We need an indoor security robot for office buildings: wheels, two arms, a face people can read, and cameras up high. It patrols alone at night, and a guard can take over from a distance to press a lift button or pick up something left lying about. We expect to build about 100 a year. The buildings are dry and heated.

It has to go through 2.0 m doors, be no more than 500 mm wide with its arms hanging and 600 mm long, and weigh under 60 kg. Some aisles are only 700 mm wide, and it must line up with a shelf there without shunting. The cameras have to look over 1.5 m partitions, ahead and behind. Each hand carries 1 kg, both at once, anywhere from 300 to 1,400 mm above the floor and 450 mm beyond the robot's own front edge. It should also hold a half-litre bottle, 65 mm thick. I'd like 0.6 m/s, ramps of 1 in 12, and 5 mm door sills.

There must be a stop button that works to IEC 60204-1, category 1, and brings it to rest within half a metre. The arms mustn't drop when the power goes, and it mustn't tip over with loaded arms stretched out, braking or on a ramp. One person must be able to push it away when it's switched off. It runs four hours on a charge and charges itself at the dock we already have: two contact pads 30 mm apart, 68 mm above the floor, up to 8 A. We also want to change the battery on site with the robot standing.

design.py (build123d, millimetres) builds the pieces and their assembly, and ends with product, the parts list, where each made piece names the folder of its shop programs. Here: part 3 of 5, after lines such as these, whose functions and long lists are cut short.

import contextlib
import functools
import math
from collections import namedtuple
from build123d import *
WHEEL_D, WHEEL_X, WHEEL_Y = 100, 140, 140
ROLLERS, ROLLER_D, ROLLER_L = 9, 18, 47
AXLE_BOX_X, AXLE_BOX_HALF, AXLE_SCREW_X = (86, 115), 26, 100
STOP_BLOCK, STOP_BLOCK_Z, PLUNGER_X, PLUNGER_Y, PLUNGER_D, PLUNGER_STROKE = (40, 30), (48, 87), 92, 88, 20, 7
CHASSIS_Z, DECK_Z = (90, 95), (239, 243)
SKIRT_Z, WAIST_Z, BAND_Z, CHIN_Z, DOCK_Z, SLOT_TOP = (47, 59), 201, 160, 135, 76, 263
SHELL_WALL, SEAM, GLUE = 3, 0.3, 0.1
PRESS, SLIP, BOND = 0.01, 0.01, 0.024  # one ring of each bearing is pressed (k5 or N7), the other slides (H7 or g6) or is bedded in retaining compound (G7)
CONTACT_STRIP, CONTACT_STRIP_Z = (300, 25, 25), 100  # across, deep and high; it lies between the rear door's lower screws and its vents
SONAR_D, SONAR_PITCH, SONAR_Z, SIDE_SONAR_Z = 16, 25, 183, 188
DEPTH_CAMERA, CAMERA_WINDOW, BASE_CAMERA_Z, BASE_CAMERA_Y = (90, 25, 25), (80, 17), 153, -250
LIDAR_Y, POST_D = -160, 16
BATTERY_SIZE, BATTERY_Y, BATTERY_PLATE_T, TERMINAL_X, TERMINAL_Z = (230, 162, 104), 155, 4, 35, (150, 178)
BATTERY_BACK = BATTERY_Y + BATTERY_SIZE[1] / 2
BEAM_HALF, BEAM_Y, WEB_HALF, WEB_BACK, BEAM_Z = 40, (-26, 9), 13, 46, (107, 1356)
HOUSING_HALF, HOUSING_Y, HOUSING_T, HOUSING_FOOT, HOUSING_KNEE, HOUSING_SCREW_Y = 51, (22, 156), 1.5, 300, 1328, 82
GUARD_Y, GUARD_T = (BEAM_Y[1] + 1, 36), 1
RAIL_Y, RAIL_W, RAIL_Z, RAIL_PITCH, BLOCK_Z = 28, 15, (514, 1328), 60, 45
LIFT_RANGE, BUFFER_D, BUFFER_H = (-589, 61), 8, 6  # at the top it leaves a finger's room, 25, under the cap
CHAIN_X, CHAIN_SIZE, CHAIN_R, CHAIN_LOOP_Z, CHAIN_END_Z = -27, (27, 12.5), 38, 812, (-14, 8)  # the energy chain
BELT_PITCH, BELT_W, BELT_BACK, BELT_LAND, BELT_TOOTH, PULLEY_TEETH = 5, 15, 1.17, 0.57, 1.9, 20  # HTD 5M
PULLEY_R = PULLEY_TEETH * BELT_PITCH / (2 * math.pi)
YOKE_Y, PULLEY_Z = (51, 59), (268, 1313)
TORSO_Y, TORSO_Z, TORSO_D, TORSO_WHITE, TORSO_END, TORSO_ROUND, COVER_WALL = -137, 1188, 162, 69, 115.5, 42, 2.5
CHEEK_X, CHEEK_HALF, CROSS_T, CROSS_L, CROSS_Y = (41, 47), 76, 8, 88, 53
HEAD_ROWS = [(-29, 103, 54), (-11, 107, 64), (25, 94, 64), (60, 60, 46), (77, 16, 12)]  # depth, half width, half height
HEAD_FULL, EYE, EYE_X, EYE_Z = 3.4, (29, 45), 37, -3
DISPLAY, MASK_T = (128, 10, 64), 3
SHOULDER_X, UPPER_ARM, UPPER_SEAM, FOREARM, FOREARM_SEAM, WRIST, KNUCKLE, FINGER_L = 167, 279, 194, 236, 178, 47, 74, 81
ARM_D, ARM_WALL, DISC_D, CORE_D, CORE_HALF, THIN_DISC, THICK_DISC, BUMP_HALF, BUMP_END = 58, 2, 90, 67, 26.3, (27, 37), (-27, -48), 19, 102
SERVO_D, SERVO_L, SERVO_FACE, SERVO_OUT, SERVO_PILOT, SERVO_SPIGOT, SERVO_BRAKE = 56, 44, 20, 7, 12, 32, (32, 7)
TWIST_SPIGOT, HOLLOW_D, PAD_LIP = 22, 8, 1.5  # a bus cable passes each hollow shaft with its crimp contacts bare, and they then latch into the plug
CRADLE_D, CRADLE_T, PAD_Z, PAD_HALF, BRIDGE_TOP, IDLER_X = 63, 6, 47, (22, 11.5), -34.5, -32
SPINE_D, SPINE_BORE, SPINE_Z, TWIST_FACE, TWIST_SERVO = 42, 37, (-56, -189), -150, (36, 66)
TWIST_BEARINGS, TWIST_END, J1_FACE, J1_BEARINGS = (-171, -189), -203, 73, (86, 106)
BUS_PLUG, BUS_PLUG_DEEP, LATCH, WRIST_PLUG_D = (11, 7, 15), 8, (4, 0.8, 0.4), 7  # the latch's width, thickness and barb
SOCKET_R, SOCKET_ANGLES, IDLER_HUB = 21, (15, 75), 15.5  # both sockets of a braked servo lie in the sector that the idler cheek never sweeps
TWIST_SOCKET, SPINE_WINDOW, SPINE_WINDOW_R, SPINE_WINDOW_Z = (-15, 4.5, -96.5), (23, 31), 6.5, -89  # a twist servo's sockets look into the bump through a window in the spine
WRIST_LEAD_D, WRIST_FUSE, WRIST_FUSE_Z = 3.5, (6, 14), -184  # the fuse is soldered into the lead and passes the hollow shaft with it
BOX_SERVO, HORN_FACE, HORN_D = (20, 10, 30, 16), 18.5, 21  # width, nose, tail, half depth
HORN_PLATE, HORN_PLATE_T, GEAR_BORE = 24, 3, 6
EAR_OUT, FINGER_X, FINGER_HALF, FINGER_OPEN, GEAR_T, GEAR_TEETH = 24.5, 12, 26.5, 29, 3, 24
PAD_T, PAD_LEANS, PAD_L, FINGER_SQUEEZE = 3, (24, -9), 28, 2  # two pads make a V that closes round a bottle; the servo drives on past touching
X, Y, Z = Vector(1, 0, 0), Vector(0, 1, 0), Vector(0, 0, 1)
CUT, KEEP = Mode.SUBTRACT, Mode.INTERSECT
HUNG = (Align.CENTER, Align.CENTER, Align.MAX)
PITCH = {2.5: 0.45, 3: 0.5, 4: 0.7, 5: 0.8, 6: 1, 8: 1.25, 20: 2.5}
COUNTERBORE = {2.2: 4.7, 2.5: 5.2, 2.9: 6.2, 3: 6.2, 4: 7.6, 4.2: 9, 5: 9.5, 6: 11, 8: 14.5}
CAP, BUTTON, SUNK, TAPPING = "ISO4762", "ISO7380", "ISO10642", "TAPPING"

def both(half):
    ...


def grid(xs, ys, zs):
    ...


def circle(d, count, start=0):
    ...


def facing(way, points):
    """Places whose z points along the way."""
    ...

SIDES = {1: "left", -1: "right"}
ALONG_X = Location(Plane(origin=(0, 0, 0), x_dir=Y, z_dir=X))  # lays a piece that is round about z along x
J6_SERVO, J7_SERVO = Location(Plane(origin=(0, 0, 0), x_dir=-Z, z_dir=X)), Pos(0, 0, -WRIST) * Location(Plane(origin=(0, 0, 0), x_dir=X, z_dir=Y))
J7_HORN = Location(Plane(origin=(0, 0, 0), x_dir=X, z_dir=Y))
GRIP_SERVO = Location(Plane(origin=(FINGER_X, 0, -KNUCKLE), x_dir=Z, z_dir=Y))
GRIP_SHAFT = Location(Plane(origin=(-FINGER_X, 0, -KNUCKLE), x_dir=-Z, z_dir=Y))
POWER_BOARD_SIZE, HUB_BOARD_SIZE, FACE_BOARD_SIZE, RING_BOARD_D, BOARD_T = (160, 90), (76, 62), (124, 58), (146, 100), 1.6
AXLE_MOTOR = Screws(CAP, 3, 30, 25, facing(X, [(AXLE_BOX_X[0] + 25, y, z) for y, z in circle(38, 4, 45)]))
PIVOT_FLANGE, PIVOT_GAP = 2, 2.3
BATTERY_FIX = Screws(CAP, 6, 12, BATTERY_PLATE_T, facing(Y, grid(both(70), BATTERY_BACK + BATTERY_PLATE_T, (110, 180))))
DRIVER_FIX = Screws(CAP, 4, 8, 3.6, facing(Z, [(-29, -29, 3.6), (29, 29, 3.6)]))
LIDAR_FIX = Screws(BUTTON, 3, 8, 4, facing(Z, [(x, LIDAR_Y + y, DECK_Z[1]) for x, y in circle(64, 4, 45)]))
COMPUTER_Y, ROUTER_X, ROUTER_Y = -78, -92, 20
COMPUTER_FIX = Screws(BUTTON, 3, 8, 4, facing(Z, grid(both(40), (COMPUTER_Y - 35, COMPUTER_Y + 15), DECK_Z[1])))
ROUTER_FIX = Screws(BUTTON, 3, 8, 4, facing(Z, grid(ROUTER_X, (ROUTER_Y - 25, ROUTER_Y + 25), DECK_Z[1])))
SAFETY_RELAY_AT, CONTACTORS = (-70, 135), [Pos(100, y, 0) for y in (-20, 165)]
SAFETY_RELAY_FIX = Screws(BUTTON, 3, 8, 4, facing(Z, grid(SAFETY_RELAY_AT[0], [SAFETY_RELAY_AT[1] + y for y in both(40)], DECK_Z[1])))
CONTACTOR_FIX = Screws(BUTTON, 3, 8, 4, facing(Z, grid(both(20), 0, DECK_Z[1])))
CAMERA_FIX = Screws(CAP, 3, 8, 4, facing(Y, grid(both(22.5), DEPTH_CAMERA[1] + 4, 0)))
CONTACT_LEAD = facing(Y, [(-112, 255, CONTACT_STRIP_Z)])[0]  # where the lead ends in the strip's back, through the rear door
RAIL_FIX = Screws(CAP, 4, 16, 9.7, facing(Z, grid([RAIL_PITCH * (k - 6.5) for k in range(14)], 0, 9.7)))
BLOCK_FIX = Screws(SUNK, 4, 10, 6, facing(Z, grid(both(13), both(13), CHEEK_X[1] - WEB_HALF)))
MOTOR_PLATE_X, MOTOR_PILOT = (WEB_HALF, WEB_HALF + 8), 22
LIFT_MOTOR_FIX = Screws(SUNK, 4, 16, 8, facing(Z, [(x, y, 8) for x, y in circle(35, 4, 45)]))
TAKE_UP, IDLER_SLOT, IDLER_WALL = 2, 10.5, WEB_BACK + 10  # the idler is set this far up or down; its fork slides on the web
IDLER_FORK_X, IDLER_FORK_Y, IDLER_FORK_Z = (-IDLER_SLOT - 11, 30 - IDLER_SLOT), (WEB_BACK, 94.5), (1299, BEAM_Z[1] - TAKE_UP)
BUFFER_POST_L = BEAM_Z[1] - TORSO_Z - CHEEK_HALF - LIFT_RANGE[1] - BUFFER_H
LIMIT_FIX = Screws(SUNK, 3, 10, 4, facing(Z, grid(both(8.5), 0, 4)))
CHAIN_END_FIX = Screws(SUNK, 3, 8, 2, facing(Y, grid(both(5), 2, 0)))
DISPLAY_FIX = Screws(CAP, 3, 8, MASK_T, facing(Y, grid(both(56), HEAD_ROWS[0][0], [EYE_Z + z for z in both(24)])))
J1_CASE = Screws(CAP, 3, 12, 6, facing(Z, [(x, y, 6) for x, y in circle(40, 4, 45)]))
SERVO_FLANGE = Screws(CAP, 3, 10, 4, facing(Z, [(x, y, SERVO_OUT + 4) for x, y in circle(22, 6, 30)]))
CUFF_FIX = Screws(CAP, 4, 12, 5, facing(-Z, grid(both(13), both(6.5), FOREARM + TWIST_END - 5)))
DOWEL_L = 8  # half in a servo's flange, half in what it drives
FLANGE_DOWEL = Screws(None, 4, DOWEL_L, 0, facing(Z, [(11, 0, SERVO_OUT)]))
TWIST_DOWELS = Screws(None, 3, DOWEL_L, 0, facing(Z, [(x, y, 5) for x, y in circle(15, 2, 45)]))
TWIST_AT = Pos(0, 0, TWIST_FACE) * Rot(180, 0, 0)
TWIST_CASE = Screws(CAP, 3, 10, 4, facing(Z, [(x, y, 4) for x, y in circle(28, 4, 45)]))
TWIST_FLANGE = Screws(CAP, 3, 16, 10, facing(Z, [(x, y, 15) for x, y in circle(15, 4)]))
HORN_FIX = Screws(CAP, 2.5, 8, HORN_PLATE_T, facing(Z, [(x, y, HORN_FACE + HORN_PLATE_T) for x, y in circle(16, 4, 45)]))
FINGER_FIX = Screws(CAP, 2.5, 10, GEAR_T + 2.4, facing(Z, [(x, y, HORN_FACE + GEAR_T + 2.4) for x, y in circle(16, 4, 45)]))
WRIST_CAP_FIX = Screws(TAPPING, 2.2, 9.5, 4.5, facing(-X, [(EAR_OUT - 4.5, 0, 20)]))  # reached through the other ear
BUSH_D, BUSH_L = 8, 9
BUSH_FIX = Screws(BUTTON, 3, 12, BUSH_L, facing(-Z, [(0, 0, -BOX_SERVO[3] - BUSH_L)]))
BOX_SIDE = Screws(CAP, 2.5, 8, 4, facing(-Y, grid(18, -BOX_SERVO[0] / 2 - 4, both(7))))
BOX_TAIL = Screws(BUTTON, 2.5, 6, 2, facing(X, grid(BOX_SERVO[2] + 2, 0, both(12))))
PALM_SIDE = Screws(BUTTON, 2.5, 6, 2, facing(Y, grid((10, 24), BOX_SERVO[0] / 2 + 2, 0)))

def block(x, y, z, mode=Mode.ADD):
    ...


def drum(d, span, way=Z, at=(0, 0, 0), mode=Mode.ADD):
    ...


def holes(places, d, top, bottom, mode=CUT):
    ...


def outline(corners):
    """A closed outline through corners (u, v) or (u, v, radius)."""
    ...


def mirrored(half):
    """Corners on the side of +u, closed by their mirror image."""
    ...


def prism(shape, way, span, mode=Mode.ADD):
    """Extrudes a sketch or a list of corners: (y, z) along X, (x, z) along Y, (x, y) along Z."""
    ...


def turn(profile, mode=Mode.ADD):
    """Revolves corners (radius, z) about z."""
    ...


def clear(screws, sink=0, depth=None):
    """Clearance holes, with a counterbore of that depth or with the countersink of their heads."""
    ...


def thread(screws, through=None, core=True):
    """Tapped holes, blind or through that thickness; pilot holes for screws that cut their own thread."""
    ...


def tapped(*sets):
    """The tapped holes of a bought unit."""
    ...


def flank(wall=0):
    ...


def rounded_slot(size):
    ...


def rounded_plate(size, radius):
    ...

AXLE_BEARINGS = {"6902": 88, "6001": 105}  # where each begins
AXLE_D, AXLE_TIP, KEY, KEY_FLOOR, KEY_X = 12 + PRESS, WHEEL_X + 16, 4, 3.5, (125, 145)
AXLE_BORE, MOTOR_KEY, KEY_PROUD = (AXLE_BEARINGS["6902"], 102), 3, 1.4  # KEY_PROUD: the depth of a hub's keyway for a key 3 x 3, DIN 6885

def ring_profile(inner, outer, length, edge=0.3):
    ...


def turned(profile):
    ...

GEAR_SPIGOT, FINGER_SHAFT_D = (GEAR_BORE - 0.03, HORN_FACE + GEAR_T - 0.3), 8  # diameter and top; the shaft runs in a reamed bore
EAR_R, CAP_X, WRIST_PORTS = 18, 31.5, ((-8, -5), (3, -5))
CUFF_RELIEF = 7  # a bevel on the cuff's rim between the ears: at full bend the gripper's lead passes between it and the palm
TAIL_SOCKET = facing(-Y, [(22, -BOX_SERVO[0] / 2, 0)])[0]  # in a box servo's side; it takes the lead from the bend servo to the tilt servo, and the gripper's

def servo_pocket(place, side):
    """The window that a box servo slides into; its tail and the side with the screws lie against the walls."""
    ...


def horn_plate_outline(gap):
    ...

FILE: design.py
def make_horn_plate():  # the horn's screws clamp this, not nylon, and its corners drive the ear
    with BuildPart() as plate:
        prism(horn_plate_outline(0), Z, (HORN_FACE, HORN_FACE + HORN_PLATE_T))
        clear(HORN_FIX)
    return plate.part


def fork_holes(place):
    extrude(place * Pos(0, 0, HORN_FACE) * horn_plate_outline(GLUE), amount=HORN_PLATE_T + GLUE, mode=CUT)
    holes(HORN_FIX.at(place).places, COUNTERBORE[HORN_FIX.d], 12, 0)
    holes([place], BUSH_D + 0.25, -BOX_SERVO[3], -40)


def make_wrist_fork():
    top, floor = FOREARM - FOREARM_SEAM - 0.5, FOREARM + TWIST_END
    face = floor - 7
    with BuildPart() as fork:
        drum(ARM_D, (face, top))
        fillet(fork.edges().sort_by(Axis.Z)[0], 2)
        for s in (1, -1):
            prism([(s * (ARM_D / 2 - CUFF_RELIEF), face), (s * (ARM_D / 2 + 1), face), (s * (ARM_D / 2 + 1), face + CUFF_RELIEF + 1)], X, both(ARM_D / 2), CUT)
        drum(ARM_D - 2 * ARM_WALL - 2, (floor, top), mode=CUT)
        ear = mirrored([(EAR_R, -EAR_R, EAR_R - 0.01), (EAR_R, 14), (14, floor - 6)])
        prism(ear, X, (HORN_FACE, EAR_OUT))
        prism(ear, X, (-EAR_OUT, -HORN_FACE))
        for s in (1, -1):  # these leave a tenon for the slot of the twist shaft
            with BuildPart(mode=CUT):
                drum(39, (floor - PAD_LIP - 0.3, floor))
                block(both(20), (s * (PAD_HALF[1] - 0.1), s * 20), (0, floor), KEEP)
        clear(CUFF_FIX, sink=3)
        drum(9, (floor - 8, floor), mode=CUT)
        fork_holes(J6_SERVO)
        holes([J6_SERVO], 27.2, EAR_OUT + 1, EAR_OUT - 1.5)  # seat of the cap
        clear(WRIST_CAP_FIX, sink=2 * EAR_OUT)
    return fork.part


def make_wrist_cap():
    with BuildPart() as cap:
        prism(mirrored([(EAR_R, -EAR_R, EAR_R - 0.01), (EAR_R, 14), (15, 23, 3)]), X, (EAR_OUT, CAP_X))
        fillet(cap.faces().sort_by(Axis.X)[-1].edges(), 1.5)
        drum(27, (EAR_OUT - 1.3, EAR_OUT + 1), X)
        drum(23.5, (EAR_OUT - 2, CAP_X - 2), X, mode=CUT)
        thread(WRIST_CAP_FIX)
    return cap.part


def make_wrist_block():
    depth = BOX_SERVO[3]
    with BuildPart() as wrist:
        prism(mirrored([(depth, -30), (depth, 14, 9)]), X, both(depth))
        prism([(-depth, -20), (depth, -20), (depth, -30.5), (BOX_SERVO[2] + 3, -30.5, 2), (BOX_SERVO[2] + 3, -WRIST - 10), (17, -WRIST - 24, 2), (13, -WRIST - 24), (13, -WRIST - 13), (-depth, -WRIST - 13, 8)], Y, both(depth))
        servo_pocket(J6_SERVO, 1)
        servo_pocket(J7_SERVO, -1)
        block((-4, 13), both(depth + 1), (-WRIST - 25, -WRIST), CUT)
        holes([servo * TAIL_SOCKET for servo in (J6_SERVO, J7_SERVO)], WRIST_PLUG_D + 1, 10, 0)  # ways of the plugs, which go in from outside
        for x, z in WRIST_PORTS:
            drum(WRIST_PLUG_D + 1, both(depth + 1), Y, (x, 0, z), CUT)
        clear(BOX_SIDE.at(J6_SERVO), sink=5)
        clear(BOX_TAIL.at(J7_SERVO), sink=3)
    return wrist.part


PALM_BASE, PALM_HALF = (-35.5, -41), 24


def make_palm():
    depth, tip = BOX_SERVO[3], -KNUCKLE - 12.5
    with BuildPart() as palm:
        ear = mirrored([(19, 19, 18.9), (19, -14), (PALM_HALF - 2, PALM_BASE[1])])
        prism(ear, Y, (HORN_FACE, EAR_OUT))
        prism(ear, Y, (-EAR_OUT, -HORN_FACE))
        prism(rounded_plate((2 * PALM_HALF - 2, 2 * FINGER_HALF), 2), Z, PALM_BASE)
        prism(mirrored([(PALM_HALF + 1, PALM_BASE[1] - 1), (PALM_HALF + 1, tip, 7)]), Y, both(depth))
        block(both(PALM_HALF - 2), both(depth), (PALM_BASE[1] - 2, PALM_BASE[1]))
        prism([(-12, -45, 1.5), (12, -45, 1.5), (12, -68, 1.5), (-12, -68, 1.5)], X, (PALM_HALF, PALM_HALF + 2))  # the panel round the servo's screws
        servo_pocket(GRIP_SERVO, -1)
        holes([GRIP_SHAFT], 14, -depth + 1, -HORN_FACE - GEAR_T + 0.3, Mode.ADD)
        holes([GRIP_SHAFT], FINGER_SHAFT_D, 30, -30)
        holes([GRIP_SHAFT], BUSH_D + 0.5, 0.5 - depth, -30)
        holes([GRIP_SHAFT], HORN_D + 0.8, 30, 12.3)
        prism([(-20, -45, 3), (-2, -45, 3), (-2, -60, 3), (-20, -60, 3)], Y, both(20), CUT)  # room of the servo's plug
        block((-3, 3), both(5), (-57, -48), CUT)
        clear(PALM_SIDE.at(GRIP_SERVO), sink=3)
        fork_holes(J7_HORN)
    return palm.part


def on_pad(k, up, out=0):
    """A point of the finger, measured from a pad's lower edge up its face and out from it; pad 0 is at the tip."""
    x, z = on_pad(0, PAD_L + 0.5) if k else (0.05 - FINGER_X, -FINGER_L)
    lean = math.radians(PAD_LEANS[k])
    return x + up * math.sin(lean) + out * math.cos(lean), z + up * math.cos(lean) - out * math.sin(lean)

def make_finger():  # about its pivot
    inner, seat = HORN_FACE + GEAR_T, PAD_T + GLUE
    root = on_pad(1, PAD_L + 0.5, seat)
    with BuildPart() as finger:
        prism([root, on_pad(1, 0, seat), on_pad(0, PAD_L, seat), on_pad(0, 1, seat), on_pad(0, 1, seat + 3), (20, -31, 14), (19, -19), (15, -19), (13, -29)], Y, both(FINGER_HALF))
        for s in (1, -1):
            drum(2 * FINGER_X - 1, (s * inner, s * FINGER_HALF), Y)
            prism([(-9, -7), (11, 3), (19, -19), (14, -31), root], Y, (s * inner, s * FINGER_HALF))
            clear(FINGER_FIX.at(Location(Plane(origin=(0, 0, 0), x_dir=Z, z_dir=Y * s))), sink=4)
        drum(BUSH_D + 0.25, both(30), Y, mode=CUT)
        prism(mirrored([(8, -FINGER_L - 5), (8, 24 - FINGER_L, 4)]), X, both(30), CUT)
    return finger.part


PADS = [Pos(on_pad(k, 0)[0], 0, on_pad(k, 0)[1]) * Rot(0, lean, 0) * ALONG_X for k, lean in enumerate(PAD_LEANS)]


def make_finger_pad():
    with BuildPart() as pad:
        prism(mirrored([(FINGER_HALF - 1.5, 0, 2), (FINGER_HALF - 1.5, PAD_L, 2)]), Z, (0, PAD_T))
    return pad.part


# Standard parts and bought units
HEADS = {CAP: {2.5: (4.5, 2.5, 2), 3: (5.5, 3, 2.5), 4: (7, 4, 3), 5: (8.5, 5, 4), 6: (10, 6, 5), 8: (13, 8, 6)},
         BUTTON: {2.5: (4.7, 1.4, 1.5), 3: (5.7, 1.65, 2), 4: (7.6, 2.2, 2.5), 6: (10.5, 3.3, 4)},
         SUNK: {3: (6.72, 1.86, 2), 4: (8.96, 2.48, 2.5), 5: (11.2, 3.1, 3), 6: (13.44, 3.72, 4)},
         TAPPING: {2.2: (4.2, 1.8, 0), 2.9: (5.5, 2.4, 0), 4.2: (8, 3.5, 0)}}  # diameter, height, key


def hexagon(across):
    with BuildSketch() as sketch:
        RegularPolygon(across / 2, 6, major_radius=False)
    return sketch.sketch


def make_screw(standard, d, length):
    head, high, key = HEADS[standard][d]
    r, tip = d / 2, 0.12 * d
    shank = [(0, -length), (0.1 * d, -length), (r, 0.8 * d - length)] if standard == TAPPING else [(0, -length), (r - tip, -length), (r, tip - length)]
    crown = {CAP: [(r, 0), (head / 2, 0), (head / 2, 0.9 * high), (0.45 * head, high), (0, high)],
             BUTTON: [(r, 0), (head / 2, 0), (head / 2, 0.15 * high), (0.45 * head, 0.45 * high), (0.22 * head, high), (0, high)],
             SUNK: [(r, -high), (head / 2, 0), (0, 0)],
             TAPPING: [(r, 0), (head / 2, 0), (head / 2, 0.58 * high), (0.33 * head, high), (0, high)]}[standard]
    top = crown[-1][1]
    with BuildPart() as screw:
        turn(shank + crown)
        if key:
            prism(hexagon(key), Z, (top - 0.55 * high, top), CUT)
        else:
            block(both(0.25 * head), both(0.06 * head), (top - 0.5 * high, top), CUT)
            block(both(0.06 * head), both(0.25 * head), (top - 0.5 * high, top), CUT)
    return screw.part


def make_tube(inner, outer, length):
    with BuildPart() as tube:
        drum(outer, (0, length))
        drum(inner, (0, length), mode=CUT)
    return tube.part


BEARINGS = {"6001": (12, 28, 8), "6802": (15, 24, 5), "6805": (25, 37, 7), "6808": (40, 52, 7), "6902": (15, 28, 7)}


def make_bearing_ring(number, outer):
    bore, outside, width = BEARINGS[number]
    parting = round(bore + 0.32 * (outside - bore), 1)
    return turned(ring_profile(parting + 0.1, outside, width)) if outer else turned([(bore / 2 + 0.3, 0), (parting / 2, 0), (parting / 2, width), (bore / 2 + 0.3, width), (bore / 2, width - 0.3), (bore / 2, 0.3)])


def roller_places(hand):
    return [Rot(360 * k / ROLLERS, 0, 0) * Pos(0, 0, (ROLLER_D - WHEEL_D) / 2) * Rot(0, 0, 45 * hand) * ALONG_X for k in range(ROLLERS)]


def make_wheel_hub(hand):
    with BuildPart() as hub:
        drum(34, both(22), X)
        drum(16.8, (AXLE_BEARINGS["6001"] + 8 - WHEEL_X, 0), X)
        for s in (1, -1):
            drum(64, (s * 17.5, s * 22.5), X)
            for place in roller_places(hand):
                add(place * Pos(0, 0, s * (ROLLER_L / 2 + 1.3) - 1) * roller_tab())
        holes(roller_places(hand), 4, ROLLER_L / 2 + 4, -ROLLER_L / 2 - 4, Mode.ADD)
        holes(facing(X, [(22.5, y, z) for y, z in circle(47, 6)]), 7, 2, 0, Mode.ADD)
        drum(12.04, both(40), X, mode=CUT)
        drum(22, (AXLE_TIP + 1 - WHEEL_X, 30), X, mode=CUT)
        block(both(40), both(2.02), (0, 7.8), CUT)
    return hub.part


@functools.cache
def roller_tab():
    with BuildPart() as tab:
        prism([(-4.5, -4.5, 4), (4.5, -4.5, 4), (6, 19), (-6, 19)], Z, (0, 2))
    return tab.part


def make_wheel_rollers(hand):
    with BuildPart() as roller:
        with BuildSketch(Plane.XZ):
            with BuildLine():
                ThreePointArc((5.9, -ROLLER_L / 2), (ROLLER_D / 2, 0), (5.9, ROLLER_L / 2))
                Polyline((5.9, ROLLER_L / 2), (2, ROLLER_L / 2), (2, -ROLLER_L / 2), (5.9, -ROLLER_L / 2))
            make_face()
        revolve(axis=Axis.Z)
    return Compound([place * roller.part for place in roller_places(hand)])


def socket(place):
    """The recess of a keyed plug."""
    with Locations(place):
        Box(9, 5, 4, align=HUNG, mode=CUT)
        with Locations((0, 3, 0)):
            Box(3, 1.5, 4, align=HUNG, mode=CUT)


def wrist_socket(place):
    """The recess of a box servo's round four-pole plug, 4 A, with its key."""
    with Locations(place):
        Cylinder(WRIST_PLUG_D / 2 - 0.5, 4, align=HUNG, mode=CUT)
        with Locations((WRIST_PLUG_D / 2 - 0.5, 0, 0)):
            Box(1, 1.2, 4, align=HUNG, mode=CUT)


LATCH_BACK = BUS_PLUG[1] / 2 + 2 * LATCH[1]


def make_bus_plug():  # about its socket's mouth
    (wide, thick, length), (arm, spring, barb), tip = BUS_PLUG, LATCH, -BUS_PLUG_DEEP
    with BuildPart() as plug:
        block(both(wide / 2), both(thick / 2), (tip, tip + length))
        chamfer(plug.faces().sort_by(Axis.Z)[0].edges(), 0.4)
        prism([(0, tip), (LATCH_BACK, tip), (LATCH_BACK, -3), (LATCH_BACK + barb, -1.5), (LATCH_BACK + barb, -1), (LATCH_BACK, -1), (LATCH_BACK, tip + length - 1),
               (LATCH_BACK - spring, tip + length - 1), (LATCH_BACK - spring, tip + 1.5), (0, tip + 1.5)], X, both(arm / 2))
    return plug.part


@functools.cache
def bus_socket():
    """The room of a bus plug; the way of its latch is the key."""
    with BuildPart() as room:
        block(both(BUS_PLUG[0] / 2 + 0.1), both(BUS_PLUG[1] / 2 + 0.1), (-BUS_PLUG_DEEP, 4))
        block(both(LATCH[0] / 2 + 0.2), (0, LATCH_BACK + 0.05), (-BUS_PLUG_DEEP, 4))
        block(both(LATCH[0] / 2 + 0.2), (0, LATCH_BACK + LATCH[2] + 0.1), (-3.5, -0.95))
    return room.part


SERVO_SOCKETS = [Rot(0, 0, a + 90) * Pos(0, -SOCKET_R, -SERVO_L) * Rot(180, 0, 0) for a in SOCKET_ANGLES]
TWIST_SOCKETS = [TWIST_AT.inverse() * Location(Plane(origin=(TWIST_SOCKET[0], s * TWIST_SOCKET[1], TWIST_SOCKET[2]), x_dir=Z * s, z_dir=-X)) for s in (1, -1)]
SERVO_TURN = {1: Rot(0, 0, 0), -1: Rot(0, 0, 90)}  # it brings the right arm's sockets to the mirrored places


AXLE_MOTOR_AT = Pos(AXLE_BOX_X[0], 0, 0) * ALONG_X
AXLE_MOTOR_HOLES = AXLE_MOTOR.at(AXLE_MOTOR_AT.inverse())


def make_gearmotor(length, pilot, screws, shaft, lean=0):
    with BuildPart() as motor:
        turn([(0, -length), (20, -length), (22, 2 - length), (22, -49), (21, -49), (21, -48), (22, -48), (22, 0), (pilot / 2, 0), (pilot / 2, 2), (pilot / 2 - 2, 2), (pilot / 2 - 2, 1),
              (shaft / 2 + 0.05, 1), (shaft / 2 + 0.05, -12), (0, -12)])
        thread(screws, core=False)
        socket(Rot(0, 0, lean) * Pos(0, 22, 12 - length) * Rot(-90, 0, 0))
    return motor.part


def key_at(d, middle):
    """The place of a key 3 x 3 in a motor's shaft."""
    return Location(Plane(origin=(d / 2 - 1.8, 0, middle), x_dir=Z, z_dir=X))


WHEEL_MOTOR_KEY, LIFT_MOTOR_KEY = (key_at(8, 8.5), 10), (key_at(10, 25.5), 25)  # place and length


def make_motor_shaft(d, end, key, key_l):
    with BuildPart() as shaft:
        drum(d, (-12, end))
        extrude(key * rounded_slot((key_l, MOTOR_KEY)), amount=MOTOR_KEY, mode=CUT)
    return shaft.part


def make_lock_nut():
    with BuildPart() as nut:
        turn([(3, 0), (5, 0), (5.8, 0.6), (5.8, 4.6), (5, 5.2), (4.7, 5.2), (4.7, 6.3), (4, 7), (3, 7)])
        prism(hexagon(10), Z, (0, 7), KEEP)
    return nut.part


def make_set_screw():
    with BuildPart() as screw:
        turn([(0, -5), (1.55, -5), (2, -4.5), (2, 0), (0, 0)])
        prism(hexagon(2), Z, (-2, 0), CUT)
    return screw.part


def make_dowel(d):  # m6
    r = d / 2 + 0.005
    return turned([(0, 0), (r - 0.2, 0), (r, 0.6), (r, DOWEL_L - 0.6), (r - 0.2, DOWEL_L), (0, DOWEL_L)])


def make_key(side, length):
    with BuildPart() as key:
        prism(rounded_slot((length, side)), Z, (0, side))
    return key.part


def make_plunger():
    with BuildPart() as body:
        turn([(0, -40), (9, -40), (10, -39), (10, -1), (9, 0), (5.05, 0), (5.05, -4), (7.1, -4), (7.1, -7 - PLUNGER_STROKE), (0, -7 - PLUNGER_STROKE)])
        prism(hexagon(10), Z, (-40, -33), CUT)
    return body.part


def make_plunger_pin():
    return turned([(0, -7), (7, -7), (7, -4), (5, -4), (5, PLUNGER_STROKE, 1.5), (0, PLUNGER_STROKE)])


def make_guard_lip(s):
    """It closes the slit between column and housing, and the carriage's cheek presses it aside."""
    root, (tip, back) = HOUSING_HALF - HOUSING_T - GLUE, GUARD_Y
    section = lambda x: outline([(s * u, v) for u, v in ((root, back), (root - GUARD_T, back), (root - GUARD_T, HOUSING_Y[0]), (x, tip), (x + GUARD_T, tip), (root, HOUSING_Y[0]))])
    free, pressed, (low, high) = CHEEK_X[0] + 0.2, CHEEK_X[1], [TORSO_Z + z for z in both(CHEEK_HALF)]
    with BuildPart() as lip:
        loft([Pos(0, 0, z) * section(x) for z, x in ((HOUSING_FOOT, free), (low - 40, free), (low, pressed), (high, pressed), (high + 40, free), (BEAM_Z[1] - 0.5, free))], ruled=True)
    return lip.part


def make_chain_end():
    with BuildPart() as end:
        block(both(CHAIN_SIZE[0] / 2), (0, CHAIN_SIZE[1]), CHAIN_END_Z)
        block(both(CHAIN_SIZE[0] / 2 - 3), (CHAIN_END_FIX.grip, CHAIN_SIZE[1]), CHAIN_END_Z, CUT)
        clear(CHAIN_END_FIX)
    return end.part


def make_shoulder_screw(shoulder_l):  # ISO 7379
    with BuildPart() as screw:
        turn([(0, 5.5), (6.5, 5.5), (6.5, 0), (3.98, 0), (3.98, -shoulder_l), (3, -shoulder_l), (3, -shoulder_l - 11), (0, -shoulder_l - 11)])
        prism(hexagon(4), Z, (2, 5.5), CUT)
    return screw.part


def make_pivot_bush():
    return turned([(4.02, 0), (8, 0), (8, PIVOT_FLANGE), (6.015, PIVOT_FLANGE), (6.015, 11.5), (5.7, 12), (4.02, 12)])


def make_cable_bush(hole, panel):
    r, barb = hole / 2, -panel - 0.1
    with BuildPart() as bush:
        turn([(r - 0.7, 1), (r + 1.5, 1), (r + 1.5, 0), (r - 0.05, 0), (r - 0.05, barb), (r + 0.35, barb), (r - 0.3, barb - 2), (r - 0.7, barb - 2)])
        with PolarLocations(r, max(8, hole // 2)):  # slits between its springy arms
            Box(3, 1, 3 - barb, align=HUNG, mode=CUT)
    return bush.part


def make_buffer():
    return turned([(0, BUFFER_H), (BUFFER_D / 2, BUFFER_H, 1), (BUFFER_D / 2, 0), (2, 0), (2, -6), (0, -6)])


def make_rail():
    length = RAIL_Z[1] - RAIL_Z[0]
    with BuildPart() as rail:
        prism(rail_section(0), X, both(length / 2))
        clear(RAIL_FIX, sink=6)
    return rail.part


def rail_section(play):
    return mirrored([(RAIL_W / 2 + play, -play), (RAIL_W / 2 + play, 6.8), (5.5 + play, 8.7), (5.5 + play, 10.2), (RAIL_W / 2 + play, 12), (RAIL_W / 2 + play, 14.3 + play), (6.8 + play, 15 + play)])


def make_rail_block():
    with BuildPart() as carriage:
        block(both(19.7), both(17), (4.3, 28))
        block(both(30.7), both(16.5), (4.3, 26.8))
        prism(rail_section(0.05), X, both(31), CUT)
        thread(BLOCK_FIX, core=False)
    return carriage.part


def make_pulley(bore, hub):
    outside = PULLEY_R - BELT_LAND
    with BuildPart() as pulley:
        drum(2 * outside, both(8.5))
        holes([Pos(x, y, 0) for x, y in circle(2 * outside - 1.2, PULLEY_TEETH)], 3.2, 8.5, -8.5)
        for s in (1, -1):
            drum(36, (s * 8.5, s * 10))
        if hub:
            drum(23, (10, 18))
        drum(bore, both(20), mode=CUT)
        if hub:
            block((0, bore / 2 + KEY_PROUD), both(MOTOR_KEY / 2 + 0.01), both(20), CUT)
            for way in (X, Y):
                drum(4, (0, 12), way, (0, 0, 14), CUT)
        else:
            drum(22, both(20), mode=CUT)
    return pulley.part


def make_belt():
    span = PULLEY_Z[1] - PULLEY_Z[0]
    with BuildPart() as belt:  # its teeth
        for radius, mode in ((PULLEY_R + BELT_BACK, Mode.ADD), (PULLEY_R - BELT_LAND, CUT)):
            prism(Pos(0, span / 2) * Rot(0, 0, 90) * rounded_slot((span + 2 * radius, 2 * radius)), X, both(BELT_W / 2), mode)
    return belt.part


def make_limit_switch():
    with BuildPart() as switch:
        prism(rounded_plate((25, 14), 2), Z, (0, 4))
        clear(LIMIT_FIX)
    return switch.part


STAY_L = HOUSING_Y[1] - HOUSING_T - IDLER_FORK_Y[1]


def make_standoff(length):
    with BuildPart() as standoff:
        prism(hexagon(7), Z, (0, length))
        drum(4, (-6, 0))
        drum(4, (length - 10, length), mode=CUT)
    return standoff.part


def make_round_servo(d, length, flange, spigot, screws, braked):
    bore = HOLLOW_D / 2
    with BuildPart() as servo:
        turn([(bore, -length), (d / 2 - 1, -length), (d / 2, 1 - length), (d / 2, -0.5), (d / 2 - 0.5, 0), (spigot / 2 - 0.01, 0), (spigot / 2 - 0.01, 2), (flange / 2 + 0.05, 2), (flange / 2 + 0.05, -8), (bore, -8)])
        if braked:  # the brake on the motor's end, and the boss of the idler bearing
            r, back, seat = SERVO_BRAKE[0] / 2, -length - SERVO_BRAKE[1], IDLER_X - SERVO_FACE
            turn([(bore, -length), (r, -length), (r, back, 1), (8.8, back), (8.8, seat), ((15 - SLIP) / 2, seat), ((15 - SLIP) / 2, seat - 5), (bore, seat - 5)])
        else:  # a funnel leads the cable into the hollow shaft
            turn([(0, -length), (9.5, -length), (bore, 10 - length), (0, 10 - length)], CUT)
        thread(screws, core=False)
        for place in SERVO_SOCKETS if braked else TWIST_SOCKETS:
            add(place * bus_socket(), mode=CUT)
    return servo.part


def make_servo_flange(flange, out, screws, dowels, pilot):
    with BuildPart() as output:
        drum(flange, (-8, out))
        if pilot:
            drum(SERVO_PILOT - 0.04, (out, out + 2))
        drum(HOLLOW_D, (-8, out + 2), mode=CUT)
        thread(screws, core=False)
        holes(dowels.places[:1], dowels.d + 0.02, 0, -dowels.length / 2)
        for at in (place.position for place in dowels.places[1:]):  # a second dowel goes into a radial slot
            prism(Pos(at.X, at.Y) * Rot(0, 0, math.degrees(math.atan2(at.Y, at.X))) * rounded_slot((dowels.d + 0.8, dowels.d + 0.02)), Z, (out - dowels.length / 2, out), CUT)
    return output.part


BOX_HOLES = (BOX_SIDE, BOX_TAIL, PALM_SIDE, BUSH_FIX)
BOX_SOCKETS = [p for s in (1, -1) for p in facing(Y * s, [(-z, s * BOX_SERVO[0] / 2, x) for x, z in WRIST_PORTS])] + [TAIL_SOCKET]


def make_box_servo():
    width, nose, tail, depth = BOX_SERVO
    with BuildPart() as servo:
        prism(Pos((tail - nose) / 2, 0) * rounded_plate((nose + tail, width), 1), Z, both(depth))
        drum(14.1, (depth - 6, depth), mode=CUT)
        block((-nose, HORN_D / 2 + 0.3), both(width), (depth - 3.2, depth), CUT)
        for place in BOX_SOCKETS:
            wrist_socket(place)
        for screws in BOX_HOLES:
            thread(screws, core=False)
    return servo.part


def make_servo_horn(spigot):
    with BuildPart() as horn:
        drum(HORN_D, (BOX_SERVO[3] - 3, HORN_FACE))
        drum(14, (BOX_SERVO[3] - 6, HORN_FACE))
        if spigot:  # centres the gear
            drum(GEAR_SPIGOT[0], (HORN_FACE, GEAR_SPIGOT[1]))
        thread(HORN_FIX, through=5.5)
    return horn.part


TERMINALS = facing(Z, grid(both(TERMINAL_X), BATTERY_BACK + 9, TERMINAL_Z[1]))  # of the control lead and the drive lead


def make_battery():
    with BuildPart() as battery:
        prism(Pos(0, BATTERY_Y) * rounded_plate(BATTERY_SIZE[:2], 8), Z, (CHASSIS_Z[1], CHASSIS_Z[1] + BATTERY_SIZE[2]))
        thread(BATTERY_FIX, core=False)
        block(both(45), (BATTERY_BACK - 20, BATTERY_BACK), (112, 142), CUT)  # room for the fingers behind the battery plate
        for place in TERMINALS:
            with Locations(place):
                Box(18, 18, TERMINAL_Z[1] - TERMINAL_Z[0], align=HUNG)
            socket(place)
    return battery.part


def make_driver():
    with BuildPart() as driver:
        prism(rounded_plate((70, 70), 4), Z, (0, DRIVER_FIX.grip))
        block(both(34), both(22), (3, 21))
        for y in both(27):  # terminal blocks
            block(both(20), (y - 5, y + 5), (3, 14))
        clear(DRIVER_FIX)
    return driver.part


COMPUTER_PORTS = {name: facing(X * s, [(s * 52, COMPUTER_Y + y, z)])[0] for name, s, y, z in (
    ("supply", 1, -30, 208), ("board", 1, 0, 208), ("chest camera", 1, 30, 208), ("head", 1, 0, 226), ("mast", 1, 30, 226), ("lidar", -1, -30, 218), ("base camera", -1, 0, 218), ("router", -1, 30, 218))}
SAFETY_RELAY_PORTS = facing(-Y, [(-50, SAFETY_RELAY_AT[1] - 60, 228)]) + facing(X, [(SAFETY_RELAY_AT[0] + 49, 165, 228)])
CONTACTOR_PORTS = [p for s in (-1, 1) for p in facing(Y * s, [(-12, s * 17, 217), (-2, s * 17, 229)])]  # main contact and coil, in and out
ROUTER_PORTS = facing(-Y, [(ROUTER_X, ROUTER_Y - 42, 226)])


def hung_box(size, at, screws, ports):
    with BuildPart() as unit:
        prism(Pos(*at) * rounded_plate(size[:2], 6), Z, (DECK_Z[0] - size[2], DECK_Z[0]))
        thread(screws, core=False)
        for place in ports:
            socket(place)
    return unit.part


def make_lidar():
    with BuildPart() as lidar:
        prism(Pos(0, LIDAR_Y) * rounded_plate((56, 56), 6), Z, (DECK_Z[0] - 28, DECK_Z[0]))
        drum(50, (DECK_Z[0], SLOT_TOP + 2), at=(0, LIDAR_Y, 0))
        fillet(lidar.edges().sort_by(Axis.Z)[-1], 3)
        thread(LIDAR_FIX, core=False)
    return lidar.part


def make_depth_camera():
    with BuildPart() as camera:
        prism(rounded_slot(DEPTH_CAMERA[::2]), Y, (0, DEPTH_CAMERA[1]))
        prism(rounded_slot((CAMERA_WINDOW[0] - 1, CAMERA_WINDOW[1] - 1)), Y, (0, 0.01), CUT)
        holes(facing(-Y, grid(CAMERA_LENSES, 0, 0)), 9, 1, -1.5)
        thread(CAMERA_FIX, core=False)
    return camera.part


CAMERA_LENSES = (-32, -14, 16, 32)


def make_camera_lenses():
    with BuildPart() as lenses:
        holes(facing(-Y, grid(CAMERA_LENSES, 0, 0)), 9, -0.3, -1.5, Mode.ADD)
    return lenses.part


DISPLAY_FRONT = HEAD_ROWS[0][0] - MASK_T - DISPLAY[1]
DISPLAY_PORTS = {name: facing(Y, [(x, DISPLAY_FRONT + DISPLAY[1], EYE_Z)])[0] for name, x in (("display", -25), ("display supply", -2))}


def make_display():
    with BuildPart() as display:
        block(both(DISPLAY[0] / 2), (DISPLAY_FRONT, DISPLAY_FRONT + DISPLAY[1]), [EYE_Z + z for z in both(DISPLAY[2] / 2)])
        thread(DISPLAY_FIX, core=False)
        for port in DISPLAY_PORTS.values():
            socket(port)
    return display.part


def make_display_lamps():  # those that are lit for the eyes
    with BuildPart() as lamps:
        with BuildSketch(Plane.XZ.offset(-DISPLAY_FRONT)):
            with Locations(*[(x, EYE_Z) for x in both(EYE_X)]):
                Ellipse(EYE[0] / 2, EYE[1] / 2)
        extrude(amount=0.6)
    return lamps.part


def make_sonar():
    cans = [Pos(x, 0, 0) for x in both(SONAR_PITCH / 2)]
    with BuildPart() as sonar:
        block(both(22), both(9.5), (-13, -9))
        holes(cans, SONAR_D - 2 * GLUE, 0.5, -9, Mode.ADD)
        holes(cans, SONAR_D - 4, 1, -2)
    return sonar.part


def make_sonar_mesh():
    with BuildPart() as mesh:
        holes([Pos(x, 0, 0) for x in both(SONAR_PITCH / 2)], SONAR_D - 4, -0.3, -2, Mode.ADD)
    return mesh.part


def make_contact_strip():  # glued to the rear door; its free ends lie over the side shells
    across, deep, high = CONTACT_STRIP
    with BuildPart() as strip:
        add(Pos(0, deep, 0) * flank())
        prism(Pos(0, CONTACT_STRIP_Z) * rounded_plate((across, high), 4), Y, (200, 300), KEEP)
        add(Pos(0, GLUE, 0) * flank(), mode=CUT)
        holes([CONTACT_LEAD], 5, 0, -20)
    return strip.part


def make_panel_body(collar, deep):
    """The body of a 22 mm panel device, with its front collar."""
    return turned([(0, collar), (14.5, collar), (14.75, 0), (11, 0), (11, -deep), (0, -deep)])


def make_release_switch():
    with BuildPart() as switch:
        add(make_panel_body(5, 45))
        drum(22, (5, 9))
        prism(rounded_slot((26, 7)), Z, (9, 22))
    return switch.part


SWITCH_DEEP, SWITCH_BLADE, SWITCH_BLADES = 22, (0.8, 6.3, 9), (5, 5.5)  # blades DIN 46244, and their places about the middle


def make_main_switch():
    barb = -HOUSING_T - 0.1
    with BuildPart() as switch:
        block(both(15), both(11), (-SWITCH_DEEP, 0))
        with Locations(*grid(*map(both, SWITCH_BLADES), -SWITCH_DEEP)):
            Box(*SWITCH_BLADE, align=HUNG)
        block(both(17), both(13), (0, 2))
        for s in (1, -1):  # the springy barbs
            prism([(s * 14, barb), (s * 15.7, barb), (s * 15, -7), (s * 14, -7)], Y, both(4))
            block((s * 12.6, s * 13.8), both(4.6), (-13, -0.5), CUT)
            for y in both(4.3):
                block((s * 13, s * 16), (y - 0.3, y + 0.3), (-13, -0.5), CUT)
            block((s * 13, s * 16), both(4.3), (-1.5, -0.5), CUT)
        prism([(-11, 2), (11, 2), (11, 6), (0, 4), (-11, 3)], Y, both(9))
    return switch.part


# Pieces, copies and the order of assembly
PIECES, SHAPES, COPIES, BODIES, JOINS, ORDER = {}, {}, {}, {"base": []}, [], []
WHITE, BLACK, GREY = "#dcdee0 paint", "#1b1b1d plastic", "#62626b paint"
ALU, SHEET_ALU, STEEL = "aluminium 6061-T6", "aluminium 5052-H32", "mild steel S235"


def made(material, finish, *names, **more):
    for name in names:
        folder = name.lower().replace(" ", "_")
        PIECES[name], SHAPES[name] = {"folder": folder, "material": material, "finish": finish, **more}, globals()["make_" + folder]


def bought(name, sold_as, shape, material=None, finish=None, grams=None, **more):
    PIECES[name], SHAPES[name] = {k: v for k, v in dict(bought=sold_as, material=material, finish=finish, grams=grams, **more).items() if v is not None}, shape


def pairs(*names):
    return [f"{name} {side}" for name in names for side in ("left", "right")]


made("ABS", "#dcdee0 plastic", *pairs("Side shell"), "Shoulder cover", "Top cover", "Rear panel")
made("ABS", BLACK, "Sensor band", "Skirt")
made("PA12", "#1b1b1d paint", "Side insert", "Dock plate", "Neck", *pairs("Slot wall"))
made("PA12", BLACK, "Front rib", "Rear rib", "Face mask")
made("PA12", "white plastic", "Shell lug", *pairs("Corner lug"))
made("PA12", WHITE, "Front door", "Rear door", "Torso shell upper", "Torso shell lower", "Chest panel", "Head shell", "Wrist fork", "Wrist cap", "Wrist block", "Palm", "Finger",
     *pairs("Shoulder cover front", "Shoulder cover rear", "Elbow cover outer", "Elbow cover inner", "Upper arm shell front", "Upper arm shell rear", "Forearm shell outer", "Forearm shell inner"))
made("PA12", "#74767e paint", "End ring")
made("PC", "#101014 clear", "Visor")
made("PA12", "#262628 paint", "Pod bowl")
made("PA12", "#e8e8ea plastic", "Light ring")
made("resin", "#b8b8b8 paint", "Camera bezel")
made(STEEL, "black paint", "Chassis plate", "Rocker", "Counterweight", "Battery plate")
made(SHEET_ALU, "#1b1b1d paint", "Deck")
made(SHEET_ALU, "#3c3c40 paint", "Pod lid")
made(SHEET_ALU, GREY, "Rear housing", inside="black paint")
made(SHEET_ALU, GREY, "Housing side")
made(ALU, GREY, "Column cap")
made(ALU, "black paint", "Housing bracket", "Stop bar")
made("aluminium 6063-T6", "aluminium", "Column beam")
made("aluminium 6063-T6", "#242426 paint", "Mast")
made(SHEET_ALU, "#8f8e8a paint", "Front strip")
made("stainless steel 304", "stainless steel", "Cable cover", "Scuff plate")
made(ALU, "aluminium", "Deck post", "Axle beam", "Pivot block", "Stop block", "Axle housing", "Column foot", "Motor plate", "Idler fork", *pairs("Carriage cheek"), "Cross plate", "Chain bracket", "Chain post",
     "Belt clamp", "Shoulder housing", "Shoulder shaft", "Shoulder spacer", "Twist spacer", "Cradle", "Idler cheek", "Spine", "Upper twist shaft", "Forearm twist shaft", "Horn plate", "Finger shaft")
made("aluminium 7075-T6", "aluminium", "Drive yoke")
made("steel C45", "blackened steel", "Axle")
made("case-hardening steel 16MnCr5", "blackened steel", "Finger gear")
made("brass C360", "brass", "Idler bush")
made("rubber", "black rubber", "Finger pad")
made("FR4", "green plastic", "Power board", "Hub board", "Face board", "Ring board")

for number, (bore, outside, width) in BEARINGS.items():
    for ring in ("inner", "outer"):
        listed = number != "6808"
        bought(f"Bearing {number} {ring} ring", f"BEARING {number}" if listed else f"thin section bearing {bore} x {outside} x {width}, radial, sealed, 3.4 kN",
               functools.partial(make_bearing_ring, number, ring == "outer"), *(() if listed else ("bearing steel", "ground steel", 16)))
for hand, side in ((1, "left"), (-1, "right")):
    bought(f"Mecanum wheel hub {side}", f"mecanum wheel 100 mm, {side} hand, steel, 9 rollers on ball bearings, bore 12 with keyway, 40 kg", functools.partial(make_wheel_hub, hand), "steel", "zinc steel", 480)
    bought(f"Mecanum wheel rollers {side}", PIECES[f"Mecanum wheel hub {side}"]["bought"], functools.partial(make_wheel_rollers, hand), "polyurethane", "black rubber", 130)


def unit(sold_as, *parts):
    for name, shape, material, finish, grams, *threads in parts:
        bought(name, sold_as, shape, material, finish, grams, threads=threads[0] if threads else None)


def male(d, start, end, pitch=None):
    return [{"male": True, "d": d, "pitch": pitch or PITCH[d], "from": [0, 0, start], "to": [0, 0, end]}]


def female(d, start, end, pitch=None):
    return [{**male(d, start, end, pitch)[0], "male": False}]


unit("brushless planetary gear motor 44 mm, 24 V, 60 W, 26:1, 135 rpm, 2.5 N m, with Hall encoder and spring brake 0.04 N m",
     ("Wheel motor", lambda: make_gearmotor(82, 27.95, AXLE_MOTOR_HOLES, 8, 135), "steel", "black steel", 690, tapped(AXLE_MOTOR_HOLES)),
     ("Wheel motor shaft", lambda: make_motor_shaft(7.98, 14.5, *WHEEL_MOTOR_KEY), "steel", "steel", 10))
unit("brushless planetary gear motor 44 mm, 24 V, 60 W, 30:1, 100 rpm, 3.2 N m, with encoder and spring brake 0.3 N m",
     ("Lift motor", lambda: make_gearmotor(102, MOTOR_PILOT - 0.05, LIFT_MOTOR_FIX, 10), "steel", "black steel", 850, tapped(LIFT_MOTOR_FIX)),
     ("Lift motor shaft", lambda: make_motor_shaft(9.99, 39, *LIFT_MOTOR_KEY), "steel", "steel", 31))
for name, gearing in (("Shoulder servo", "200:1, 16 N m rated, 25 N m peak"), ("Elbow servo", "100:1, 8 N m rated, 12 N m peak")):
    unit(f"servo actuator 56 x 44, 24 V, 60 W, steel gears {gearing}, with spring brake 0.15 N m on the motor and its 24 V release input, absolute output encoder, RS-485, two six-pole sockets 14 A",
         (name, lambda: make_round_servo(SERVO_D, SERVO_L, 30, SERVO_SPIGOT, J1_CASE, True), "aluminium", "black paint", 400, tapped(J1_CASE)),
         (name + " flange", lambda: make_servo_flange(30, SERVO_OUT, SERVO_FLANGE, FLANGE_DOWEL, True), "steel", "steel", 60, tapped(SERVO_FLANGE)))
for name, gearing in (("Upper twist servo", "400:1, 8 N m rated, 13 N m peak"), ("Forearm twist servo", "150:1, 2.5 N m rated, 4 N m peak")):
    unit(f"servo actuator 36 x 66, 24 V, 20 W, steel gears {gearing}, absolute output encoder, RS-485, two six-pole sockets 14 A",
         (name, lambda: make_round_servo(*TWIST_SERVO, 20, TWIST_SPIGOT, TWIST_CASE, False), "aluminium", "black paint", 190, tapped(TWIST_CASE)),
         (name + " flange", lambda: make_servo_flange(20, 5, TWIST_FLANGE, TWIST_DOWELS, False), "steel", "steel", 25, tapped(TWIST_FLANGE)))
for name, horn in (("Wrist servo", "flat"), ("Gripper servo", "spigot")):
    unit(f"bus servo 40 x 20 x 37, 24 V, 15 W, steel gears 600:1, 2.4 N m rated at 0.6 A, 4 N m peak at its current limit, absolute encoder, RS-485, {horn} horn",
         (name, make_box_servo, "aluminium", "black plastic", 66, tapped(*BOX_HOLES)),
         (name + " horn", functools.partial(make_servo_horn, horn == "spigot"), "aluminium", "aluminium", 5, tapped(HORN_FIX._replace(length=7.8))))
unit("spring plunger M20 x 40, pin 10, stroke 7, extra heavy spring, 140 to 220 N, with nylon patch",
     ("Rocker plunger", make_plunger, "steel", "black steel", 66, male(PLUNGER_D, 0, -40)), ("Rocker plunger pin", make_plunger_pin, "steel", "steel", 10))
unit("RGB LED matrix display 128 x 64, 64 x 32 lamps, HUB75 with 3.3 V logic, 5 V 3 W showing the eyes",
     ("Face display", make_display, "ABS", "#08080a plastic", 60, tapped(DISPLAY_FIX)), ("Face display lamps", make_display_lamps, "PC", "#40d0ff plastic", 1))
unit("profile rail and carriage 15, standard, 814 long, 11.4 kN",
     ("Lift rail", make_rail, "bearing steel", "ground steel", 1180), ("Lift rail block", make_rail_block, "bearing steel", "ground steel", 180, tapped(BLOCK_FIX)))
unit("idler pulley HTD 5M, 20 teeth, 15 mm belt, on two ball bearings, bore 8",
     ("Idler pulley", lambda: make_pulley(8, False), "aluminium", "aluminium", 25), ("Idler pulley bearings", lambda: make_tube(8, 21.9, 2 * IDLER_SLOT), "bearing steel", "ground steel", 25))
unit("stereo depth camera 90 x 25 x 25, USB 3, 5 V 2 W",
     ("Depth camera", make_depth_camera, "aluminium", "#101012 plastic", 70, tapped(CAMERA_FIX)), ("Depth camera lenses", make_camera_lenses, "glass", "#39424c plastic", 2))
unit("ultrasonic range sensor with two 16 mm transducers, 5 V 15 mA",
     ("Collision sensor", make_sonar, "aluminium", "aluminium", 8), ("Collision sensor mesh", make_sonar_mesh, "ABS", "black plastic", 1))
unit("mushroom emergency stop switch, one-piece, for a 22.3 hole, 2 NC, 24 V 3 A",
     ("Stop button body", lambda: make_panel_body(11, 47), "PA6", "yellow plastic", 42, male(22, -13, -0.5, 1.5)),
     ("Stop button head", lambda: turned([(0, 11), (10, 11), (10, 20), (20, 22), (20, 36, 3), (0, 39)]), "PA6", "red plastic", 14),
     ("Stop button nut", lambda: make_tube(22, 29, 6), "PA6", "grey plastic", 4, female(22, 0, 6, 1.5)))
unit("push button switch, one-piece, flush, blue, for a 22.3 hole, 1 NO, 24 V 3 A",
     ("Reset button", lambda: make_panel_body(5, 40), "PA6", "blue plastic", 25, male(22, -13, -0.5, 1.5)),
     ("Reset button nut", lambda: make_tube(22, 29, 6), "PA6", "grey plastic", 4, female(22, 0, 6, 1.5)))
unit("selector switch, one-piece, three positions, one latching and one with spring return, for a 22.3 hole, 2 NO, 24 V 3 A",
     ("Brake release switch", make_release_switch, "PA6", "black plastic", 32, male(22, -13, -0.5, 1.5)),
     ("Brake release nut", lambda: make_tube(22, 29, 6), "PA6", "grey plastic", 4, female(22, 0, 6, 1.5)))
unit("LED signal beacon 22 mm, red dome 44 mm, 12 V 1 W",
     ("Beacon", lambda: turned([(0, 27), (22, 27, 4), (22, 0), (11, 0), (11, -22), (0, -22)]), "PC", "#c8182c plastic", 35, male(22, -14, -0.5, 1.5)),
     ("Beacon nut", lambda: make_tube(22, 29, 6), "PA6", "black plastic", 4, female(22, 0, 6, 1.5)))
for name, sold_as, grams in (("Wheel driver", "dual brushless motor driver 24 V, 2 x 10 A, with brake outputs and their 24 V release input, quick-stop input, CAN", 110),
                             ("Lift driver", "brushless motor driver 24 V 10 A that shorts the windings without power, with brake output and its 24 V release input, quick-stop input, CAN", 110),
                             ("Converter", "isolated DC-DC converter 24 V to 12 V, 8 A", 180)):
    bought(name, sold_as, make_driver, "aluminium", "black paint", grams)
bought("Battery", "lithium iron phosphate battery pack 25.6 V 30 Ah with 60 A BMS protection, fuses and thermistor", make_battery, "ABS", "#2a3a58 plastic", 8000, threads=tapped(BATTERY_FIX))
bought("Computer", "embedded computer 12 V 25 W with fan, USB 3, isolated CAN and RS-485, and inertial sensor", lambda: hung_box((104, 96, 42), (0, COMPUTER_Y), COMPUTER_FIX, COMPUTER_PORTS.values()), "aluminium", "dark grey paint", 650, threads=tapped(COMPUTER_FIX))

bought("Router", "LTE and wireless LAN router 12 V 5 W with antennas", lambda: hung_box((64, 84, 26), (ROUTER_X, ROUTER_Y), ROUTER_FIX, ROUTER_PORTS), "ABS", "grey plastic", 150, threads=tapped(ROUTER_FIX))
bought("Safety relay", "two-channel safety relay 24 V 2 W with monitored reset, 3 force-guided contacts 6 A that open after 1 s, and a signal contact",
       lambda: hung_box((98, 120, 22.5), SAFETY_RELAY_AT, SAFETY_RELAY_FIX, SAFETY_RELAY_PORTS), "PA6", "yellow plastic", 210, threads=tapped(SAFETY_RELAY_FIX))
bought("Contactor", "DC contactor 48 V 80 A, coil 24 V 3 W, with mirror contact", lambda: hung_box((52, 34, 36), (0, 0), CONTACTOR_FIX, CONTACTOR_PORTS), "PA6", "black plastic", 130, threads=tapped(CONTACTOR_FIX))
bought("Lidar", "2D lidar scanner 50 mm, 10 m, 5 V 2 W", make_lidar, "PC", "#141416 plastic", 130, threads=tapped(LIDAR_FIX))
bought("Pod camera", "wide-angle USB camera module with M12 lens, 5 V 1 W", lambda: turned([(0, 5), (5, 4.2), (7, 2.5), (7, -13), (11, -13), (11, -17), (0, -17)]), "ABS", "#2c3036 plastic", 12)
bought("Speaker", "speaker 36 mm, 8 ohm 2 W", lambda: turned([(0, -2), (15, -1), (15, 0), (18, 0), (18, -3.5), (10, -6), (10, -11), (0, -11)]), "steel", "black steel", 18)
bought("Microphone", "electret microphone 4 mm", lambda: turned([(0, 0), (2, 0), (2, -3), (0, -3)]), "aluminium", "black plastic", 0.3)
bought("Main switch", "rocker switch 30 x 22, snap-in, 2 poles, 30 A, blades 6.3 x 0.8", make_main_switch, "PA6", "black plastic", 14)
bought("Bus plug", "latching crimp plug housing, 2 x 3 poles at 3.5 mm, 14 A a contact", make_bus_plug, "PA6", "black plastic", 2)
bought("Wrist fuse", "in-line fuse 3 A, slow, in a sleeve 6 x 14", lambda: turned(ring_profile(0, *WRIST_FUSE, 1)), "PA6", "black plastic", 1)
bought("Dock contact", "spring-loaded charging contact 8 mm, 10 A", lambda: turned([(0, 3), (3, 3, 1.5), (3, 0), (4, 0), (4, -16), (0, -16)]), "brass", "black steel", 6)
bought("Contact strip", "safety contact strip 25 x 25, self-adhesive, trips within 5 mm and yields 12 mm more, with end resistor and lead at the back, 305 long", make_contact_strip, "rubber EPDM", "black rubber", 130, flexible=True)
bought("Limit switch", "flat inductive limit switch 25 x 14 x 4, 24 V, NC, flush, factor 1: range 2.5 mm on aluminium as on steel", make_limit_switch, "PBT", "orange plastic", 5)
bought("Drive pulley", "timing pulley HTD 5M, 20 teeth, 15 mm belt, bore 10 with keyway, two set screws", lambda: make_pulley(10, True), "aluminium 6061", "aluminium", 42,
       threads=[{"male": False, "d": 4, "pitch": PITCH[4], "from": [11.5 * x, 11.5 * y, 14], "to": [4.5 * x, 4.5 * y, 14]} for x, y in ((1, 0), (0, 1))])
bought("Chain end", "end bracket with two-tier strain-relief comb for a snap-open energy chain 27 x 12.5 with shelves, radius 38", make_chain_end, "PA6", "black plastic", 3)
for s, side in SIDES.items():
    bought(f"Guard lip {side}", f"rubber lip seal 26 x 1, self-adhesive, {side} hand, 1055 long", functools.partial(make_guard_lip, s), "rubber EPDM", "black rubber", 36, flexible=True)
bought("Lift belt", "timing belt HTD 5M, 15 wide, steel cords, joined endless to length, 2190 (438 teeth)", make_belt, "rubber", "black rubber", 135, flexible=True)
bought("Rubber buffer", "rubber buffer 8 x 6, stud M4 x 6", make_buffer, "rubber", "black rubber", 1.5, threads=male(4, 0, -6))
bought("Pivot bush", "flanged sintered bronze bush 8 x 12 x 12, flange 16 x 2", make_pivot_bush, "sintered bronze", "bronze", 7)
bought("Pivot screw", "shoulder screw ISO 7379 8 x 16, M6, 12.9", lambda: make_shoulder_screw(16), "steel", "black steel", 13, threads=male(6, -16, -27))
bought("Pivot nut", "ISO7040 M6", make_lock_nut)
bought("Idler screw", "shoulder screw ISO 7379 8 x 30, M6, 12.9", lambda: make_shoulder_screw(30), "steel", "black steel", 19, threads=male(6, -30, -41))
for name, side, length in (("Axle key", KEY, KEY_X[1] - KEY_X[0]), ("Wheel motor key", MOTOR_KEY, WHEEL_MOTOR_KEY[1]), ("Pulley key", MOTOR_KEY, LIFT_MOTOR_KEY[1])):
    bought(name, f"parallel key DIN 6885 A {side} x {side} x {length}", functools.partial(make_key, side, length), "steel C45", "steel", round(0.0075 * side**2 * length, 1))
bought("Axle washer", "heavy washer DIN 7349 M6", lambda: make_tube(6.4, 17, 3), "steel", "zinc steel", 4.6)
for d in (FLANGE_DOWEL.d, TWIST_DOWELS.d):
    bought(f"Dowel pin {d}x{DOWEL_L}", f"ISO2338 {d}x{DOWEL_L}", functools.partial(make_dowel, d))
bought("Set screw M4x5", "ISO4026 M4x5", make_set_screw)
for name, length in (("Housing stay", STAY_L), ("Buffer post", BUFFER_POST_L)):
    bought(name, f"hexagon standoff M4 x {length:g}, male and female", functools.partial(make_standoff, length), "brass", "nickel", round(length / 3), threads=male(4, 0, -6) + female(4, length, length - 10))
bought("Skirt spacer", "aluminium spacer 4.3 x 10 x 40", lambda: make_tube(4.3, 10, 40), "aluminium", "aluminium", 7)
for length in (6, 8):
    bought(f"Board spacer {length} mm", f"spacer sleeve 3.2 x 6 x {length}", functools.partial(make_tube, 3.2, 6, length), "brass", "nickel", 1)

# Set screws, and machine screws without a patch, are fitted with medium thread lock, but not into plastics or a plastic case.
SHORT_GRIP = ("Cap screw M4x8", "Cap screw M6x12", "Cap screw M6x16")  # they clamp under one diameter
BRIGHT = ("Button screw M4x8",)  # on the grey housing
STEPS = [ORDER]


def copy(name, place, body):
    COPIES.setdefault(name, []).append(place)
    BODIES.setdefault(body, []).append(f"{name}-{len(COPIES[name])}")
    return BODIES[body][-1]


def step(names, way, travel, **more):
    STEPS[-1].append({"put": list(names), **({"from": [round(v, 5) for v in way], "travel": travel} if way else {}), **more})
    return names


def turned_by(frame, way):
    return (frame * Pos(way)).position - frame.position


def put(name, place, body, way=Z, travel=30, frame=Pos(), **more):
    """Puts one copy in: its place and the way that it comes from are given in the frame."""
    return step([copy(name, frame * place, body)], way and turned_by(frame, way), travel, **more)[0]


def put_all(parts, way, travel, frame=Pos()):
    """Puts several copies in at once, each given as name, place and body."""
    return step([copy(name, frame * place, body) for name, place, body in parts], turned_by(frame, way), travel)


def drive_in(screws, body, frame=Pos(), deep=1, **more):
    size = f"{screws.d:g}x{screws.length:g}" if screws.standard == TAPPING else f"M{screws.d:g}x{screws.length:g}"
    name = {CAP: "Cap screw", BUTTON: "Button screw", SUNK: "Countersunk screw", TAPPING: "Tapping screw"}[screws.standard] + " " + size
    name += " with nylon patch" * (name in SHORT_GRIP)
    bought(name, f"{screws.standard} {size}", functools.partial(make_screw, *screws[:3]), finish="zinc steel" if name in BRIGHT else None)
    ways = {}
    for place in screws.at(frame).places:
        ways.setdefault(tuple(round(v, 5) for v in turned_by(place, Z)), []).append(copy(name, place, body))
    return [n for way, names in ways.items() for n in step(names, way, screws.length + deep, **more)]


@contextlib.contextmanager
def aside(group, way, travel, frame=Pos(), **more):
    """What is put in within this block is built aside, and then goes in as one."""
    STEPS.append([])
    yield
    steps = STEPS.pop()
    STEPS[-1].append({"group": group, "steps": steps})
    step(["@" + group], way and turned_by(frame, way), travel, **more)


def join(a, b, how):
    JOINS.append([a, b, how])


def put_bearing(number, place, still, turning, way, travel, frame):
    return put_all([(f"Bearing {number} outer ring", place, still), (f"Bearing {number} inner ring", place, turning)], way, travel, frame)


def press_on(shaft, bearings, housing=None):
    """With a housing, the outer rings are bonded in it."""
    for outer, inner in bearings:
        join(inner, shaft, "press")
        if housing:
            join(outer, housing, "glue")


def put_dowels(dowels, piece, body, frame):
    """They are pressed into the piece that a servo's flange drives."""
    for dowel in put_all([(f"Dowel pin {dowels.d}x{DOWEL_L}", place * Pos(0, 0, -DOWEL_L / 2), body) for place in dowels.places], -Z, 6, frame):
        join(dowel, piece, "press")


def put_cable_bush(hole, panel, place, plate, body="base"):
    name = f"Cable bush {hole} x {panel}"
    bought(name, f"nylon snap-in cable bush for a {hole} mm hole in a {panel} mm panel", functools.partial(make_cable_bush, hole, panel), "PA6", "black plastic", 1)
    join(put(name, Pos(), body, Z, panel + 3, place), plate, "snap")


def plug_in(servo, sockets, body, frame):
    for place in sockets:
        join(put("Bus plug", Pos(), body, Z, BUS_PLUG_DEEP + 1, frame * place), servo[0], "snap")


def put_sonar(place, panel):
    sensor, _ = put_all([("Collision sensor", Pos(), "base"), ("Collision sensor mesh", Pos(), "base")], -Z, 14, place)
    join(sensor, panel, "glue")


def put_camera(place, body, way, travel, frame=Pos()):
    put_all([("Depth camera", place, body), ("Depth camera lenses", place, body)], way, travel, frame)
    drive_in(CAMERA_FIX.at(place), body, frame)


def put_board(name, place, screws, gap, body, frame=Pos()):
    put_all([(f"Board spacer {gap} mm", place * p * Pos(0, 0, -BOARD_T - gap), body) for p in screws.places], Z, 10, frame)
    put(name, place, body, Z, 10, frame)
    drive_in(screws.at(place), body, frame)


JOINTS, DRIVES, COUPLES, WHEELS, TOOLS, CABLES, STOPS, FOLLOWERS, BENDS = ([] for _ in range(9))


def hinge(name, on, moves, frame, axis, limits=None, **more):
    JOINTS.append({"name": name, "type": "hinge", "on": on, "moves": moves, "at": [round(v, 4) for v in frame.position], "axis": [round(v, 6) for v in turned_by(frame, axis)],
                   **({"range": list(limits)} if limits else {}), **more})


def drive(joint, by, rated, peak, speed, **more):
    DRIVES.append({"joint": joint, "by": list(by), "rated": rated, "peak": peak, "speed": speed, **more})
